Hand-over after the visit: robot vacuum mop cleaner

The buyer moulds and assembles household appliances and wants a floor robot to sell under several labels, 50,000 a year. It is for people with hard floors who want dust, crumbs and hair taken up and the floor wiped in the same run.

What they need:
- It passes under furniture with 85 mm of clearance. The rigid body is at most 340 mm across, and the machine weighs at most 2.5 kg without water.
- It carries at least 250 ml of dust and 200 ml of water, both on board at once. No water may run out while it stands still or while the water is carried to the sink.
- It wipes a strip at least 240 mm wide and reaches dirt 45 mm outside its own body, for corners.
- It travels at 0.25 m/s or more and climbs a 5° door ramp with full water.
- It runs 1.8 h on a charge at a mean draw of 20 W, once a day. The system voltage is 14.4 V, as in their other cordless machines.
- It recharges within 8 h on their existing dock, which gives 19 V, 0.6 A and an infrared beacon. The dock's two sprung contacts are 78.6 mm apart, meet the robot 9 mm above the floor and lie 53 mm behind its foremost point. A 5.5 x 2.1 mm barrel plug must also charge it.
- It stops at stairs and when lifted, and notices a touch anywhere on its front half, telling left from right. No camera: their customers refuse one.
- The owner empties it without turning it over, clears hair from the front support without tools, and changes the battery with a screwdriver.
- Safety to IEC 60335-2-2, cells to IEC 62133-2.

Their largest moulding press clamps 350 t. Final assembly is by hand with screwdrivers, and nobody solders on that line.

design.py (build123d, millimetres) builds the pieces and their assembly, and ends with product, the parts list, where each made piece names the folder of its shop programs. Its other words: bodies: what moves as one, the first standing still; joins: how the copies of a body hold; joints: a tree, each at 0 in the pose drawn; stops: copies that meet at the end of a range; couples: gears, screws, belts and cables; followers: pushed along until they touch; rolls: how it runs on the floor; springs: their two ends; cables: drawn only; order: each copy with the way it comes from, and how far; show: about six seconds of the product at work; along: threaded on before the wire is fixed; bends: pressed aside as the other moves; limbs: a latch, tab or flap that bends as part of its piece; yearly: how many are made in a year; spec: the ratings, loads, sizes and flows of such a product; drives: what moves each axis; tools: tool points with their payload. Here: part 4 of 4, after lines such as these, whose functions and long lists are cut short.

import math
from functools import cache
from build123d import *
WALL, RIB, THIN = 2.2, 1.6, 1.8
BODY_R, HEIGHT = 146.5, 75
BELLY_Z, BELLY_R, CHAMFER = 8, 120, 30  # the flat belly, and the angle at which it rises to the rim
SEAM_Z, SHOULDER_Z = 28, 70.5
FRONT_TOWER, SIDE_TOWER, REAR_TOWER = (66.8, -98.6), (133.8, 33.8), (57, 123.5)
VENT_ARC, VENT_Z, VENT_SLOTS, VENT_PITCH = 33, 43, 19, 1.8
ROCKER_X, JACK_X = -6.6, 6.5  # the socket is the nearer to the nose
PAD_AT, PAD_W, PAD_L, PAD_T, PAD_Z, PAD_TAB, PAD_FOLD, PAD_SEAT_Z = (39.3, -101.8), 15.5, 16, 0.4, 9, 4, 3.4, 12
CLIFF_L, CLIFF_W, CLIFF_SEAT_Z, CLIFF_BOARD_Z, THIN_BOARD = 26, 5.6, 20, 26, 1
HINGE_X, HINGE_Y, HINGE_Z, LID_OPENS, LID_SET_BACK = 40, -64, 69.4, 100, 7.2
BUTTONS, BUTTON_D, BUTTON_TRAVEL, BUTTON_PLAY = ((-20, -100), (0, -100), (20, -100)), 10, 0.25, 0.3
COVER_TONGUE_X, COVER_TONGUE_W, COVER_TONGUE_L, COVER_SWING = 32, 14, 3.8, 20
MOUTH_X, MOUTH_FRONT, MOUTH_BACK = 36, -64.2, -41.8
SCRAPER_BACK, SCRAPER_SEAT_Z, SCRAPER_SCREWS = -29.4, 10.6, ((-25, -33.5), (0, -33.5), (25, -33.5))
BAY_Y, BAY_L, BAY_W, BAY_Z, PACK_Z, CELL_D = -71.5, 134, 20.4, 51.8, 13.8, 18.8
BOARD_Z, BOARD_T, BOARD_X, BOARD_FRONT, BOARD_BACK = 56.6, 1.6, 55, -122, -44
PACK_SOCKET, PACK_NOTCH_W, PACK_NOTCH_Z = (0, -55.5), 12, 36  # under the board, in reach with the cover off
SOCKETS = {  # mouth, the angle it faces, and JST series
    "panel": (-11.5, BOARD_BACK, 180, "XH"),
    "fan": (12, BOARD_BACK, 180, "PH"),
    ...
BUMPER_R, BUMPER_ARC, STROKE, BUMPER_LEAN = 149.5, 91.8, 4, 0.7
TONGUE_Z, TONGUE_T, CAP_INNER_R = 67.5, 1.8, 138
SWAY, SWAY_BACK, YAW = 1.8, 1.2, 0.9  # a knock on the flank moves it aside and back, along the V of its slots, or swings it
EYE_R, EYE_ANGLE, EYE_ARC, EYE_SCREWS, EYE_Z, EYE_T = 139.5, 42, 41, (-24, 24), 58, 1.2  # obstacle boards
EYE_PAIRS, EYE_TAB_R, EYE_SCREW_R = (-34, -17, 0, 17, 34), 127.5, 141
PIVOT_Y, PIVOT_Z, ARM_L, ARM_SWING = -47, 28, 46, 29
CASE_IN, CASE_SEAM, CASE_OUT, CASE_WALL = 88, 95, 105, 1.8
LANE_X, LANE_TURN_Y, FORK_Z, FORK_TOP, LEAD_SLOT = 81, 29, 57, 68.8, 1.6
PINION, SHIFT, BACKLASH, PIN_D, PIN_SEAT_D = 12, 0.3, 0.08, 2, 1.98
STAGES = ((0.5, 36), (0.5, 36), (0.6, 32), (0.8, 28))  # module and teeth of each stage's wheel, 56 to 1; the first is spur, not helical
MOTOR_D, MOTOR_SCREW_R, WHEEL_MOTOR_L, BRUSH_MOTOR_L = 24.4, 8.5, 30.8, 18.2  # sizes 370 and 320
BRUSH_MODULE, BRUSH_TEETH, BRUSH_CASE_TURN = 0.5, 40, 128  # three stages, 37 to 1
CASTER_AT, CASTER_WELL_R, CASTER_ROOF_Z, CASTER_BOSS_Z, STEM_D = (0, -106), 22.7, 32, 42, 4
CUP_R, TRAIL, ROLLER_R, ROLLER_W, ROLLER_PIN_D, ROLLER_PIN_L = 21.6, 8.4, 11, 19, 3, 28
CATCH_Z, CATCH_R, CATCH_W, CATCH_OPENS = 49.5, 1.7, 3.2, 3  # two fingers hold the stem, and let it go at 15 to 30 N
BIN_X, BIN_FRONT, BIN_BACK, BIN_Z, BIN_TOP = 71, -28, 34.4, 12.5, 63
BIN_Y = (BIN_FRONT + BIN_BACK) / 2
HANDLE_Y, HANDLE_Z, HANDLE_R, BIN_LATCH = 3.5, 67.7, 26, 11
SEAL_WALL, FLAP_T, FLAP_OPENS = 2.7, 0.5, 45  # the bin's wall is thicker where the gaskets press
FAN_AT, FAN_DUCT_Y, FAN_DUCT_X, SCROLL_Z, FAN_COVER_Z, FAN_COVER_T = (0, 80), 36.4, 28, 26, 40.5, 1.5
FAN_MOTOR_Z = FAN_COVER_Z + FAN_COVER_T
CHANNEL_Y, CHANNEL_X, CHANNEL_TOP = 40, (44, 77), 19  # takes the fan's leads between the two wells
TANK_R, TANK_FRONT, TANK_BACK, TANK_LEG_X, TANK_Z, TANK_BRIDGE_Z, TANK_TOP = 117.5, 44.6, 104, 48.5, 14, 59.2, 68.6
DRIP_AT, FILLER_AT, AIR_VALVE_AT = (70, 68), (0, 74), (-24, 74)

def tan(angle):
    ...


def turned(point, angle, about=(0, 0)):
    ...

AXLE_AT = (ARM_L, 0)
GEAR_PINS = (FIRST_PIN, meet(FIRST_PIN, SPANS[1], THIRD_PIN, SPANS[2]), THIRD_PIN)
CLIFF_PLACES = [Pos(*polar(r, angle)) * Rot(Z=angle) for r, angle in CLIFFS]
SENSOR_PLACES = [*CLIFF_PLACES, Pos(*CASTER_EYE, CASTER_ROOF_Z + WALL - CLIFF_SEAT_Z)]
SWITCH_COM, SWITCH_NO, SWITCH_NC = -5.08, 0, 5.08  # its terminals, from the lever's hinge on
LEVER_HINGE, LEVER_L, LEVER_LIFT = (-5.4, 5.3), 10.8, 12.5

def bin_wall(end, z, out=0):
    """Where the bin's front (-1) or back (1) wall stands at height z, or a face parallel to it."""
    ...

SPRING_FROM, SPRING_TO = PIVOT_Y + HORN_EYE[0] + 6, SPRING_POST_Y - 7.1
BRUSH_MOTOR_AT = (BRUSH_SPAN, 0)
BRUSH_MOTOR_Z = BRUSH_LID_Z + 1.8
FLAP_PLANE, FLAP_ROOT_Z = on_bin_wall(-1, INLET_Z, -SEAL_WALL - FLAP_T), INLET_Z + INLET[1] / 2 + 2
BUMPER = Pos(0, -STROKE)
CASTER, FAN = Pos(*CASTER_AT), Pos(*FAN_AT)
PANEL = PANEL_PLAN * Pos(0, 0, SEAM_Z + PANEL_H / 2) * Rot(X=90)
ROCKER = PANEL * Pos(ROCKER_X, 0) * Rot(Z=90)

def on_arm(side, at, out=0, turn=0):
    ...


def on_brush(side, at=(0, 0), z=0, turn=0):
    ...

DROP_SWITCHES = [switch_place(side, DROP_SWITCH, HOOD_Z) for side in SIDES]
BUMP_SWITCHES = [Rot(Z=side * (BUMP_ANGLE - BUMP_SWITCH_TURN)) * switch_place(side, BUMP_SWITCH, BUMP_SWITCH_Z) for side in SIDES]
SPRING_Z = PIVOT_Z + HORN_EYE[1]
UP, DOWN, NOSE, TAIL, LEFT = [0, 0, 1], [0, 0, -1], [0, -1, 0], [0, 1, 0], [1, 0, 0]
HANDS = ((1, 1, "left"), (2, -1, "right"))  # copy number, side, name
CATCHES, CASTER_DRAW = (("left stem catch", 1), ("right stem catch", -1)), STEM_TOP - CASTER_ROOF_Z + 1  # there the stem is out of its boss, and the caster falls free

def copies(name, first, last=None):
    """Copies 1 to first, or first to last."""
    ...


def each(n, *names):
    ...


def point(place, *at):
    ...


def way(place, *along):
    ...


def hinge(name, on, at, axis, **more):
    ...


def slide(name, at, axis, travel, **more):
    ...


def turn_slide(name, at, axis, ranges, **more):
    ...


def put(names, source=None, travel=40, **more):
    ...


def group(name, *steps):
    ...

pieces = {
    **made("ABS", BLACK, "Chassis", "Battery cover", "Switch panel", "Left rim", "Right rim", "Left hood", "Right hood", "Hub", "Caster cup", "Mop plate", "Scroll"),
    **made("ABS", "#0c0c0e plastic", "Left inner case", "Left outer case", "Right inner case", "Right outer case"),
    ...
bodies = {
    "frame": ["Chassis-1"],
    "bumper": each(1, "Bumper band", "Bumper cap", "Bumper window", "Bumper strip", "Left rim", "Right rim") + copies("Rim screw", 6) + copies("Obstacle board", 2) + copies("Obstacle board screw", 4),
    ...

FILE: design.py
joints = [
    # The bumper floats; of its ways, the stroke and the swing are listed, and the sway to either side is not
    turn_slide("bumper", (0, FRONT_TOWER[1], TONGUE_Z), TAIL, {"slide": [0, STROKE], "turn": [-YAW, YAW]}, about=UP, after={"bumper.slide": SWAY_BACK}),
    turn_slide("caster", (*CASTER_AT, CASTER_ROOF_Z), DOWN, {"slide": [0, CASTER_DRAW], "turn": [0, 360]}, comes_out=True, lifted=True, after={name: CATCH_OPENS for name, _ in CATCHES}),
    hinge("roller", "caster", point(CASTER, 0, -TRAIL, ROLLER_R), LEFT),
    hinge("fan", "frame", (*FAN_AT, FAN_MOTOR_Z), UP),
    hinge("lid", "frame", (0, HINGE_Y, HINGE_Z), LEFT, range=[0, LID_OPENS], holds_by="hand"),  # magnets keep it shut; open, it leans past upright on its stop
    slide("bin", (0, BIN_Y, BIN_Z), UP, 70, comes_out=True, holds_by="hand", after={"lid": LID_OPENS}),
    hinge("handle", "bin", (0, HANDLE_Y, HANDLE_Z), LEFT, range=[0, 180], holds_by="hand", after={"lid": LID_OPENS}),
    slide("tank", (*FILLER_AT, TANK_Z), UP, 75, comes_out=True, holds_by="hand", after={"lid": LID_OPENS}),
    hinge("main switch", "frame", point(ROCKER, 0, 0, 0.75), way(ROCKER, 0, -1, 0), range=[0, 22], holds_by=["Main switch-1", "Main switch rocker-1"]),
]
stops = [
    {"joint": "bumper.slide", "at": 0, "between": ["Bumper cap-1", "Top shell-1"]},
    {"joint": "bumper.slide", "at": STROKE, "between": ["Bumper band-1", "Chassis-1"]},
    {"joint": "lid", "at": 0, "between": ["Lid-1", "Top shell-1"]},
    {"joint": "lid", "at": LID_OPENS, "between": ["Lid-1", "Fascia-1"]},
    *[{"joint": "handle", "at": at, "between": ["Bin handle-1", "Bin cover-1"]} for at in (0, 180)],
]
joins = [
    *[[pad, "Chassis-1", "stake"] for pad in copies("Charging pad", 2)],  # their tabs are folded over, not upset
    *[[board, "Chassis-1", "snap"] for board in copies("Cliff board", 4)],
    *[[f"Cliff board-{n}", window, "glue"] for n in (1, 2, 3, 4) for window in copies("Cliff window", 2 * n - 1, 2 * n)],
    *[[seal, "Top shell-1", "glue"] for seal in copies("Button seal", 3)],
    *[[tact, "Main board-1", "solder"] for tact in copies("Tact switch", 3)],
    ["Main switch-1", "Switch panel-1", "snap"],
    ["Lid magnet-2", "Top shell-1", "glue"],
    ["Lid magnet-1", "Lid-1", "glue"],
    ["Bumper cap-1", "Bumper band-1", "glue"],  # one bead runs round the window and the band's ends
    ["Bumper window-1", "Bumper band-1", "glue"],
    ["Bumper window-1", "Bumper cap-1", "glue"],
    ["Bumper strip-1", "Bumper band-1", "glue"],
    ["Caster stem-1", "Caster cup-1", "press"],
    ["Roller tread-1", "Roller-1", "overmould"],
    ["Roller pin-1", "Caster cup-1", "snap"],
    ["Impeller-1", "Fan motor shaft-1", "press"],  # then balanced on its motor, shroud and all, to ISO 21940 G6.3 by trimming the rim
    ["Impeller clip-1", "Fan motor shaft-1", "snap"],
    ["Impeller shroud-1", "Impeller-1", "weld"],  # both welds are ultrasonic; the halves are drawn standing on their ridges, before these melt
    ["Muffler-1", "Fan cover-1", "glue"],
    ["Inlet gasket-1", "Battery cover-1", "glue"],
    *[["Outlet gasket-1", seat, "glue"] for seat in ("Chassis-1", "Scroll-1")],
    ["Inlet flap-1", "Bin-1", "glue"],
    ["Bin cover-1", "Bin-1", "snap"],
    *[[pin, "Bin cover-1", "press"] for pin in copies("Handle pin", 2)],
    ["Screen mesh-1", "Screen frame-1", "glue"],
    ["Tank top-1", "Tank-1", "weld"],
    ["Filler plug-1", "Tank top-1", "press"],
    ["Air valve-1", "Tank top-1", "snap"],
    *[[wick, "Tank-1", "press"] for wick in copies("Wick", 2)],
    *[[disc, seat, "glue"] for disc, seat in zip(copies("Mop magnet", 4), ["Mop plate-1"] * 2 + ["Chassis-1"] * 2)],
    *[[f"Mop magnet-{n}", f"Mop magnet-{n + 2}", "magnet"] for n in (1, 2)],
    *[[strip, "Mop plate-1", "glue"] for strip in copies("Hook tape", 2)],
    *[[strip, "Mop cloth-1", "sew"] for strip in copies("Loop tape", 2)],
    ["Cloth binding-1", "Mop cloth-1", "sew"],
]
# Fan: 12 W at 13000 rpm. Wheels: 3 mN m at 4900 rpm, 10.3 at the bridge's limit, through 56 to 1 at 72%. Brushes: 0.9 mN m at 5600 rpm, 4.5 at stall, through 37 to 1 at 78%.
drives = [{"joint": "fan", "by": ["Fan motor-1", "Fan motor shaft-1"], "rated": 0.006, "peak": 0.015, "speed": 78000}]
couples, followers, springs, bends, modules = [], [], [], [["Leaf spring-1", "Bumper band-1"]], []

for n, at in enumerate(BUTTONS, 1):
    bodies[f"button {n}"] = each(n, "Button", "Tact plunger")  # in its play the button lifts off the plunger
    joints.append({**slide(f"button {n}", (*at, HEIGHT), DOWN, BUTTON_TRAVEL), "range": [-BUTTON_PLAY, BUTTON_TRAVEL]})
    stops += [{"joint": f"button {n}", "at": -BUTTON_PLAY, "between": [f"Button-{n}", "Fascia-1"]}, {"joint": f"button {n}", "at": BUTTON_TRAVEL, "between": each(n, "Tact plunger", "Tact switch")}]

for n, side, hand in HANDS:
    out, inward = [side, 0, 0], [-side, 0, 0]
    arm, wheel, brush = f"{hand} arm", f"{hand} wheel", f"{hand} brush"
    inner, outer, hood = (f"{hand.title()} {name}-1" for name in ("inner case", "outer case", "hood"))
    pins = each(n, "First gear pin", "Gear pin", "Third gear pin")
    races, rings = (copies(f"Bearing {which} ring", 2 * n - 1, 2 * n) for which in ("outer", "inner"))
    motor_screws, case_screws = copies("Wheel motor screw", 2 * n - 1, 2 * n), copies("Case screw", 4 * n - 3, 4 * n)
    tufts = copies("Bristle tuft", 3 * n - 2, 3 * n)

    # The arm, and the gear train from its motor to the wheel
    bodies[arm] = [inner, outer, *each(n, "Wheel motor", "Encoder board"), *pins, *races, *motor_screws, *case_screws]
    joints.append(hinge(arm, "frame", point(on_arm(side, (0, 0), CASE_SEAM)), [-1, 0, 0], range=[0, ARM_SWING], lifted=True, holds_by="load"))
    stops += [{"joint": arm, "at": at, "between": [outer, hood]} for at in (0, ARM_SWING)]
    springs.append({"copy": f"Wheel spring-{n}", "from": [arm, [side * CASE_SEAM, SPRING_FROM, SPRING_Z]], "to": ["frame", [side * CASE_SEAM, SPRING_TO, SPRING_Z]]})
    train = [f"{hand} wheel motor", f"{hand} first gear", f"{hand} second gear", f"{hand} third gear", wheel]
    gears = each(n, "Pinion", "First gear", "Second gear", "Third gear", "Axle gear")
    for name, gear, at in zip(train, gears, ((0, 0), *GEAR_PINS, AXLE_AT)):
        bodies[name] = [gear]
        joints.append(hinge(name, arm, point(on_arm(side, at, CASE_SEAM)), LEFT))
    bodies[train[0]] += each(n, "Wheel motor shaft", "Encoder magnet")
    bodies[wheel] += each(n, "Axle", "Hub", "Tyre", "Wheel screw") + rings
    couples += [{"follows": train[k], "drive": train[k + 1], "ratio": -STAGES[k][1] / PINION, "between": gears[k : k + 2]} for k in (3, 2, 1, 0)]
    drives.append({"joint": wheel, "by": each(n, "Wheel motor", "Wheel motor shaft"), "rated": 0.12, "peak": 0.41, "speed": 525})
    joins += [[pin, inner, "press"] for pin in pins] + [[races[0], inner, "press"], [races[1], outer, "press"]]
    joins += [[f"{a}-{n}", f"{b}-{n}", how] for a, b, how in (("Pinion", "Wheel motor shaft", "press"), ("Encoder magnet", "Wheel motor shaft", "glue"), ("Encoder board", "Wheel motor", "solder"), ("Axle gear", "Axle", "press"), ("Tyre", "Hub", "overmould"))]

    # The brush and its gear train
    brush_train = [f"{hand} brush motor", f"{hand} upper brush gear", f"{hand} lower brush gear", brush]
    brush_gears = [f"Pinion-{n + 2}", f"Brush gear-{n}", f"Brush gear-{n + 2}", f"Brush shaft-{n}"]
    for name, gear, at in zip(brush_train, brush_gears, (BRUSH_MOTOR_AT, (0, 0)) * 2):
        bodies[name] = [gear]
        joints.append(hinge(name, "frame", point(on_brush(side, at, SEAM_Z)), [0, 0, -side]))
    bodies[brush_train[0]].append(f"Brush motor shaft-{n}")
    bodies[brush] += each(n, "Brush hub", "Brush screw") + tufts
    couples += [{"follows": brush_train[k], "drive": brush_train[k + 1], "ratio": -BRUSH_TEETH / PINION, "between": brush_gears[k : k + 2]} for k in (2, 1, 0)]
    drives.append({"joint": brush, "by": each(n, "Brush motor", "Brush motor shaft"), "rated": 0.026, "peak": 0.13, "speed": 900})
    joins += [[tuft, f"Brush hub-{n}", "overmould"] for tuft in tufts]
    joins += [[brush_gears[0], f"Brush motor shaft-{n}", "press"], [*each(n, "Upper brush pin", "Brush lid"), "press"], [*each(n, "Lower brush pin", "Brush case"), "press"]]
    bends += [[tuft, other] for tuft in tufts for other in (f"Tyre-{n}", "Roller-1", "Roller tread-1")]

    # The bumper and the dropped arm each press a microswitch
    for name, k, place, presser in ((f"{hand} bump switch", n, BUMP_SWITCHES[n - 1], "Bumper band-1"), (f"{hand} drop switch", n + 2, DROP_SWITCHES[n - 1], inner)):
        bodies[name] = [f"Microswitch lever-{k}"]
        joints.append(hinge(name, "frame", point(place, *LEVER_HINGE, 2.9), way(place, 0, 0, -1), range=[0, LEVER_LIFT - 1]))
        followers.append({"joint": name, "between": [f"Microswitch lever-{k}", presser], "toward": -1})

    modules += [
        group(f"{hand} axle", put(f"Axle-{n}"), put(f"Axle gear-{n}", inward)),
        group(f"{hand} outer case", put(outer), put([races[1], rings[1]], inward)),
        group(f"{hand} tyre", put(f"Hub-{n}"), put(f"Tyre-{n}", out)),  # moulded round the hub, not pushed on
        group(
            arm, put(inner), put(each(n, "Wheel motor", "Wheel motor shaft"), inward), put(motor_screws, out), put(gears[0], out), put([races[0], rings[0]], out), put(pins, out),
            *[put(gear, out) for gear in gears[1:4]], put(f"@{hand} axle", out), put(f"@{hand} outer case", out), put(case_screws, inward),
            put(f"Encoder board-{n}", inward), put(f"Encoder magnet-{n}", inward), put(f"@{hand} tyre", out), put(f"Wheel screw-{n}", out),
        ),
        group(f"{hand} hood", put(hood), put(each(n + 2, "Microswitch", "Microswitch lever"), UP)),
        group(
            f"{hand} brush lid", put(f"Brush lid-{n}"), put(each(n, "Brush motor", "Brush motor shaft"), UP), put(copies("Motor screw", 2 * n - 1, 2 * n), DOWN),
            put(brush_gears[0], DOWN), put(f"Upper brush pin-{n}", DOWN),
        ),
        group(f"{hand} brush drive", put(f"Brush case-{n}"), put(f"Lower brush pin-{n}", UP), *[put(gear, UP) for gear in brush_gears[:0:-1]], put(f"@{hand} brush lid", UP)),
        group(brush, put(tufts), put(f"Brush hub-{n}", UP)),  # moulded round the tufts
    ]

outward = way(PANEL, 0, 0, 1)
order = [
    *modules,
    *[group(f"sensor {n}", put(f"Cliff board-{n}"), put(copies("Cliff window", 2 * n - 1, 2 * n), DOWN)) for n in (1, 2, 3, 4)],
    group("impeller", put("Impeller-1"), put("Impeller shroud-1", DOWN)),
    group(
        "fan cover", put("Fan cover-1"), put(["Fan motor-1", "Fan motor shaft-1"], UP), put(copies("Motor screw", 5, 6), DOWN),
        put("@impeller", DOWN), put("Impeller clip-1", path=[[-6, 0, 0], [0, 0, -20]]),
    ),
    group("panel", put("Switch panel-1"), put(["Main switch-1", "Main switch rocker-1"], outward), put("Charging socket-1", outward), put("Socket nut-1", [-v for v in outward])),
    group("main board", put("Main board-1"), *[put(each(n, "Tact switch", "Tact plunger"), UP) for n in (1, 2, 3)]),
    group(
        "bumper", put("Bumper band-1"), put("Bumper window-1", UP), put("Bumper cap-1", UP), put("Bumper strip-1", NOSE, 160),
        put(copies("Obstacle board", 2), path=[[0, 0, -4], [0, 160, 0]]), put(copies("Obstacle board screw", 4), DOWN),
    ),
    group("tank top", put("Tank top-1"), put("Air valve-1", DOWN)),
    group("tank", put("Tank-1"), put(copies("Wick", 2), DOWN), put("@tank top", UP), put("Filler plug-1", UP)),
    group("lid", put("Lid-1"), put("Lid magnet-1", DOWN)),
    group(
        "top", put("Top shell-1"), put("Lid magnet-2", UP), put("@tank", UP, 70), put("@lid", UP),
        put(copies("Button seal", 3), UP), put(copies("Button", 3), UP), put("Fascia-1", UP), put(copies("Fascia screw", 4), DOWN, 70),
    ),
    group("cover", put("Battery cover-1"), put("Scraper-1", DOWN), put("Scraper clamp-1", DOWN), put(copies("Scraper screw", 3), DOWN), put("Inlet gasket-1", TAIL)),
    group("roller", put("Roller-1"), put("Roller tread-1", LEFT), put("Roller pin-1", LEFT)),  # the tread is moulded round the core, not pushed on
    group("caster", put("Caster cup-1"), put("Caster stem-1", DOWN, 50), put("@roller", DOWN)),
    group("filters", put("Screen frame-1"), put("Screen mesh-1", NOSE), put(["HEPA filter-1", "Filter seal-1"], TAIL)),
    group("bin cover", put("Bin cover-1"), put("Bin handle-1", UP), put("Handle pin-1", LEFT), put("Handle pin-2", [-1, 0, 0])),
    group("bin", put("Bin-1"), put("Inlet flap-1", path=[[0, 6, 0], [0, 0, 60]]), put("@filters", UP, 60), put("@bin cover", UP)),
    group("cloth", put("Mop cloth-1"), put("Cloth binding-1", in_place="threaded"), *[put(each(n, "Loop tape", "Hook tape"), UP) for n in (1, 2)]),  # the binding is sewn on
    group("mop", put("Mop plate-1"), put(copies("Mop magnet", 2), UP), put("@cloth", DOWN)),
    put("Chassis-1"),
    put(copies("Charging pad", 2), DOWN),
    put(copies("Mop magnet", 3, 4), DOWN),
    *[put(f"@sensor {n}", UP, 70) for n in (1, 2, 3, 4)],
    *[put(each(n, "Microswitch", "Microswitch lever"), UP, 70) for n in (1, 2)],
    put(copies("Switch screw", 2), UP),
    put("Leaf spring-1", UP),
    put("Leaf screw-1", UP),
    *[put(f"@{hand} {name}", UP, 80) for _, _, hand in HANDS for name in ("brush drive", "arm", "hood")],
    put(copies("Brush drive screw", 4) + copies("Hood screw", 6), UP, 60),
    put(copies("Wheel spring", 2), UP),
    put("Scroll-1", UP, 60),
    put("@fan cover", UP, 60),
    put(copies("Fan screw", 3), UP, 60),
    put("Muffler-1", UP, 60),
    put("Outlet gasket-1", path=[[0, -6, 0], [0, 0, 70]]),
    put("@panel", UP, 60),
    put("@main board", UP),
    put(copies("Board screw", 4), UP),
    put("@bumper", UP, 70),
    put(["Left rim-1", "Right rim-1"], DOWN, 60),
    put(copies("Rim screw", 6), DOWN),
    put("Battery pack-1", DOWN, 70),
    put("@cover", turn={"at": [0, SCRAPER_BACK + 0.2, BELLY_Z], "axis": LEFT, "angle": COVER_SWING}, path=[[0, -3.8, -1.4], [0, 0, -60]]),
    put(copies("Cover screw", 2), DOWN),
    put("@bin", UP, 70),
    put("@top", UP, 80),
    put(copies("Body screw", 6), DOWN, 80),
    *[put(f"@{hand} brush", DOWN) for _, _, hand in HANDS],
    put(copies("Brush screw", 2), DOWN),
    put("@caster", DOWN, 60),
    put("@mop", DOWN),
]

PLUG_Z = BOARD_Z + BOARD_T + 2.4


def ahead(name, out, aside=0):
    """A point ahead of a socket's mouth on the main board."""
    x, y, facing, _ = SOCKETS[name]
    return (*turned((aside, -out), facing, (x, y)), PLUG_Z)


def lead(d, colour, corners, body):
    """A cable round its corners, bent to over three diameters; its end is on the body named."""
    ways = [(b - a).normalized() for a, b in zip(corners, corners[1:])]
    through = [("frame", corners[0], ways[0])]
    for corner, before, after in zip(corners[1:], ways, ways[1:]):
        reach = 3.2 * d * tan(before.get_angle(after) / 2)
        through += [("frame", corner - before * reach, before), ("frame", corner + after * reach, after)]
    through.append((body, corners[-1], ways[-1]))
    return {"d": d, "finish": f"{colour} rubber", "through": [[on, [round(v, 2) for v in at], [round(v, 3) for v in along]] for on, at, along in through]}


def loom(name, d, colours, way_round, *ends, out=7, aside=0, step=UP, body="frame"):
    """Leads side by side from a socket, a step apart on their way round, each to its own end; a corner may end in a step of its own."""
    leads = []
    for k, (colour, end) in enumerate(zip(colours.split(), ends)):
        shift = (k - (len(ends) - 1) / 2) * (d + 0.2)
        plug = [Vector(ahead(name, reach, aside + shift)) for reach in (-1, out)]
        leads.append(lead(d, colour, [*plug, *[Vector(corner[:3]) + Vector(corner[3:] or step) * shift for corner in way_round], *map(Vector, end)], body))
    return leads


def dropping(end, z):
    """The last two corners of a lead that comes down on its terminal from height z."""
    return (*end[:2], z), end


# Rails
#   14.4 V, 3 A fuse and XH plugs: pack -> fuse -> main switch -> bridges, brush switches and fan; the main switch cuts every drive
#   19 V, 0.6 A: dock pads or socket -> diodes -> CN3704 charger -> pack; the chip itself holds 0.51 A and 16.8 V +/- 1%, and watches the pack's thermistor
#   3.3 V, 0.3 A: the higher of the two, through its diode -> TPS54202 step-down -> controller, encoders and infrared boards; so a flat pack still charges
# Loads and inputs; the controller chops the pack's voltage to the 12 V of the brushed motors
#   wheel motors, 1.1 A at stall: a DRV8870 each, limited to 0.77 A, which also brakes; two wires and a four-core lead to the encoder board
#   brush motors, 0.4 A at stall: an AO3400 and a shunt each; two wires
#   fan, 0.85 A: its own driver; two twin leads for supply, speed and tacho
#   drop and bump switches: two wires each to controller inputs; a dropped wheel halts the drives
#   cliff and caster boards: analogue inputs; a lead for their supply and one for their signals
#   obstacle boards: the five eyes of each through a 74HC4051 to an analogue input, its two dock receivers to logic inputs; two leads likewise
# Each lead ends in the keyed plug of its socket; the plugs aren't drawn, and a lead of several cores is drawn as one
LANE_FRONT, LANE_Z, CHANNEL_Z = BOARD_BACK + 8, FORK_TOP - 5.4, BELLY_Z + WALL + 1.8  # the way round the bin's well
FAN_LEAD_Z, CLIFF_PLUG_Z = FAN_MOTOR_Z + 11.8, CLIFF_BOARD_Z + THIN_BOARD + 2.5
PACK_LEAD_Z = PACK_Z + CELL_D
PANEL_LANE = [(-28, LANE_FRONT, LANE_Z), (-LANE_X, LANE_FRONT, LANE_Z), (-LANE_X, LANE_TURN_Y, LANE_Z), (-124, LANE_TURN_Y, LANE_Z)]
FAN_RISER = (CHANNEL_X[0] - 5.5, CHANNEL_Y)
FAN_LANE = [
    (25, LANE_FRONT, LANE_Z), (LANE_X, LANE_FRONT, LANE_Z), *[(LANE_X, LANE_TURN_Y - 3, z, 0, 1, 1) for z in (LANE_Z, CHANNEL_Z)],
    (LANE_X + 1, CHANNEL_Y, CHANNEL_Z), (*FAN_RISER, CHANNEL_Z, 1, 0, 1), (*FAN_RISER, FAN_LEAD_Z, 1, 1, 0),
]
fan_ends = [[(0, FAN_AT[1] + y, FAN_LEAD_Z)] for y in (-9.2, 9.2)]
cables = [
    *[
        lead(1.5, colour, [Vector(PACK_SOCKET[0] + x, y, z) for y, z in ((PACK_SOCKET[1], BOARD_Z - 5), (PACK_SOCKET[1], PACK_LEAD_Z), (BAY_Y + CELL_D / 2 - 1.2, PACK_LEAD_Z))], "frame")
        for x, colour in ((2.5, "red"), (0, "white"), (-2.5, "black"))
    ],
    *loom("fan", 1.5, "red black", FAN_LANE, *fan_ends, out=8),
    *loom("panel", 1.4, "red red", [(x, y, z + 3) for x, y, z in PANEL_LANE], *[dropping(point(ROCKER, x, y, -14.5), LANE_Z + 3 + y / 2) for x, y in ((0, -2.1), (5, 0))], out=8, aside=-2.5),
    *loom("panel", 1.2, "yellow black", PANEL_LANE, *[dropping(point(PANEL, JACK_X + x, 2.9, -11), LANE_Z + x / 2) for x in (1.4, -1.4)], out=8, aside=2.5),
    *loom("nose cliff", 1.2, "grey grey", [(4, -135.5, 50)], *[dropping(point(CLIFF_PLACES[0], x, 0, CLIFF_PLUG_Z), 40) for x in (-0.7, 0.7)], out=5.3, step=LEFT),
    *loom("caster", 1.2, "grey grey", [(-8.5, -127, 52), (-8.5, -100, 52)], *[dropping(point(SENSOR_PLACES[3], x, 0, CLIFF_PLUG_Z), 52) for x in (-0.7, 0.7)], out=5, step=LEFT),
]
for n, side, hand in HANDS:
    on_side = lambda *corners: [(side * x, y, z) for x, y, z in corners]
    in_turn = lambda *ends: ends[::side]
    x, y, _ = ahead(f"{hand} wheel", 8.5)
    encoder = point(on_arm(side, (0, 14.5), CASE_IN - WHEEL_MOTOR_L - 3))
    ends = [[(x - side * at, encoder[1] + at, encoder[2]), (encoder[0], encoder[1] + at, encoder[2])] for at in in_turn(-1.5, 0, 1.5)]
    cables += loom(f"{hand} wheel", 1.3, "red black grey", [(x, y, encoder[2])], *ends, out=8.5, step=(-1, 0, 0), body=f"{hand} arm")
    eyes = [[point(BUMPER * Rot(Z=side * EYE_ANGLE), at, -EYE_TAB_R - 1, EYE_Z + EYE_T + 2)] for at in (-0.9, 0.9)]
    cables += loom(f"{hand} eyes", 1.6, "grey grey", [], *eyes, out=18, body="bumper")
    cliff = [dropping(point(CLIFF_PLACES[n], at, 0, CLIFF_PLUG_Z), 44 + at) for at in (-0.7, 0.7)]
    cables += loom(f"{hand} cliff", 1.2, "grey grey", on_side((66, -110, 47), (88, -97, 44), (108, -70, 44)), *cliff, out=5.5)
    drop = [[point(DROP_SWITCHES[n - 1], at + 4, -14, 2.9), point(DROP_SWITCHES[n - 1], at, -4.5, 2.9)] for at in (SWITCH_COM, SWITCH_NO)]
    cables += loom(f"{hand} drop", 1, "blue black", on_side((LANE_X, -40, FORK_Z + 1.3), (LANE_X, -15.9, FORK_Z + 1.3)), *drop, out=LANE_X - BOARD_X)
    bump = [dropping(point(BUMP_SWITCHES[n - 1], at, -4.5, 2.9), 48 + at / 4) for at in (SWITCH_COM, SWITCH_NO)]
    cables += loom(f"{hand} front", 1, "blue black", on_side((31, -127.5, 52), (68, -114, 48), (95, -96, 48)), *bump, out=5.5, aside=-1)
    pad_tab = (side * PAD_AT[0], PAD_AT[1] - PAD_L / 2 + 2, PAD_SEAT_Z + PAD_T)
    cables += loom(f"{hand} front", 1.2, "red" if side > 0 else "black", [(ahead(f"{hand} front", 0, 2)[0], -127, 50)], dropping(pad_tab, 30), out=5, aside=2)
    terminals = [[point(on_brush(side, BRUSH_MOTOR_AT, BRUSH_MOTOR_Z + BRUSH_MOTOR_L + 1.8), at * MOTOR_D / 3, 0, 0)] for at in in_turn(-1, 1)]
    cables += loom(f"{hand} brush", 1.1, "red black", [], *terminals, out=20)

flows = [{"of": "air", "in": [0, (MOUTH_FRONT + MOUTH_BACK) / 2, BELLY_Z + 2], "out": [0, BODY_R - 1, VENT_Z - 6], "open": {"inlet flap": FLAP_OPENS}}]
flap_root = [0, bin_wall(-1, FLAP_ROOT_Z, -SEAL_WALL - FLAP_T), FLAP_ROOT_Z]
limbs = [{"name": "inlet flap", "of": "Inlet flap-1", "box": [[-BIN_X, BIN_FRONT, BIN_Z], [BIN_X, BIN_Y, FLAP_ROOT_Z]], "at": flap_root, "axis": LEFT, "range": [0, FLAP_OPENS]}]
for name, side in CATCHES:
    box = [[min(side, 4 * side), CASTER_AT[1] - 2, CASTER_BOSS_Z + 0.3], [max(side, 4 * side), CASTER_AT[1] + 2, CATCH_Z + 1.5]]
    limbs.append({"name": name, "of": "Chassis-1", "box": box, "at": [side * (STEM_D / 2 + 0.8), CASTER_AT[1], CASTER_BOSS_Z], "axis": [0, side, 0], "range": [0, CATCH_OPENS]})

product = {
    "name": "Robot vacuum and mop",
    "yearly": 50000,
    "pieces": pieces,
    "bodies": bodies,
    "joins": joins,
    "joints": joints,
    "stops": stops,
    "couples": couples,
    "followers": followers,
    "springs": springs,
    "bends": bends,
    "limbs": limbs,
    "drives": drives,
    "tools": [{"on": "Tank-1", "at": [0, DRIP_AT[1], (TANK_Z + TANK_TOP) / 2], "payload_kg": 0.25}],  # the water
    "rolls": {"along": NOSE, "wheels": [["left wheel", "Tyre-1"], ["right wheel", "Tyre-2"], ["roller", "Roller tread-1"]]},
    "cables": cables,
    "order": order,
    "show": [
        {"move": {"roll": 60, "caster.turn": 180, "inlet flap": FLAP_OPENS, "left brush": 240, "right brush": 240, "fan": 1200}, "seconds": 0.5, "steady": True},
        {"move": {"roll": 450, "left brush": 1440, "right brush": 1440, "fan": 7200}, "seconds": 2.5, "steady": True},
        {"move": {"bumper.slide": STROKE}, "seconds": 0.3},
        {"move": {"bumper.slide": 0, "roll": 350, "caster.turn": 0, "inlet flap": 0, "left brush": 1800, "right brush": 1800, "fan": 9000}, "seconds": 0.8},
        {"move": {"lid": LID_OPENS}, "seconds": 1},
        {"move": {"handle": 90}, "seconds": 0.5},
    ],
    "spec": {"size": [300, 300, HEIGHT], "grams": 2000, "volts": 14.4, "watts": 20, "run_hours": 1.8, "flows": flows},
}
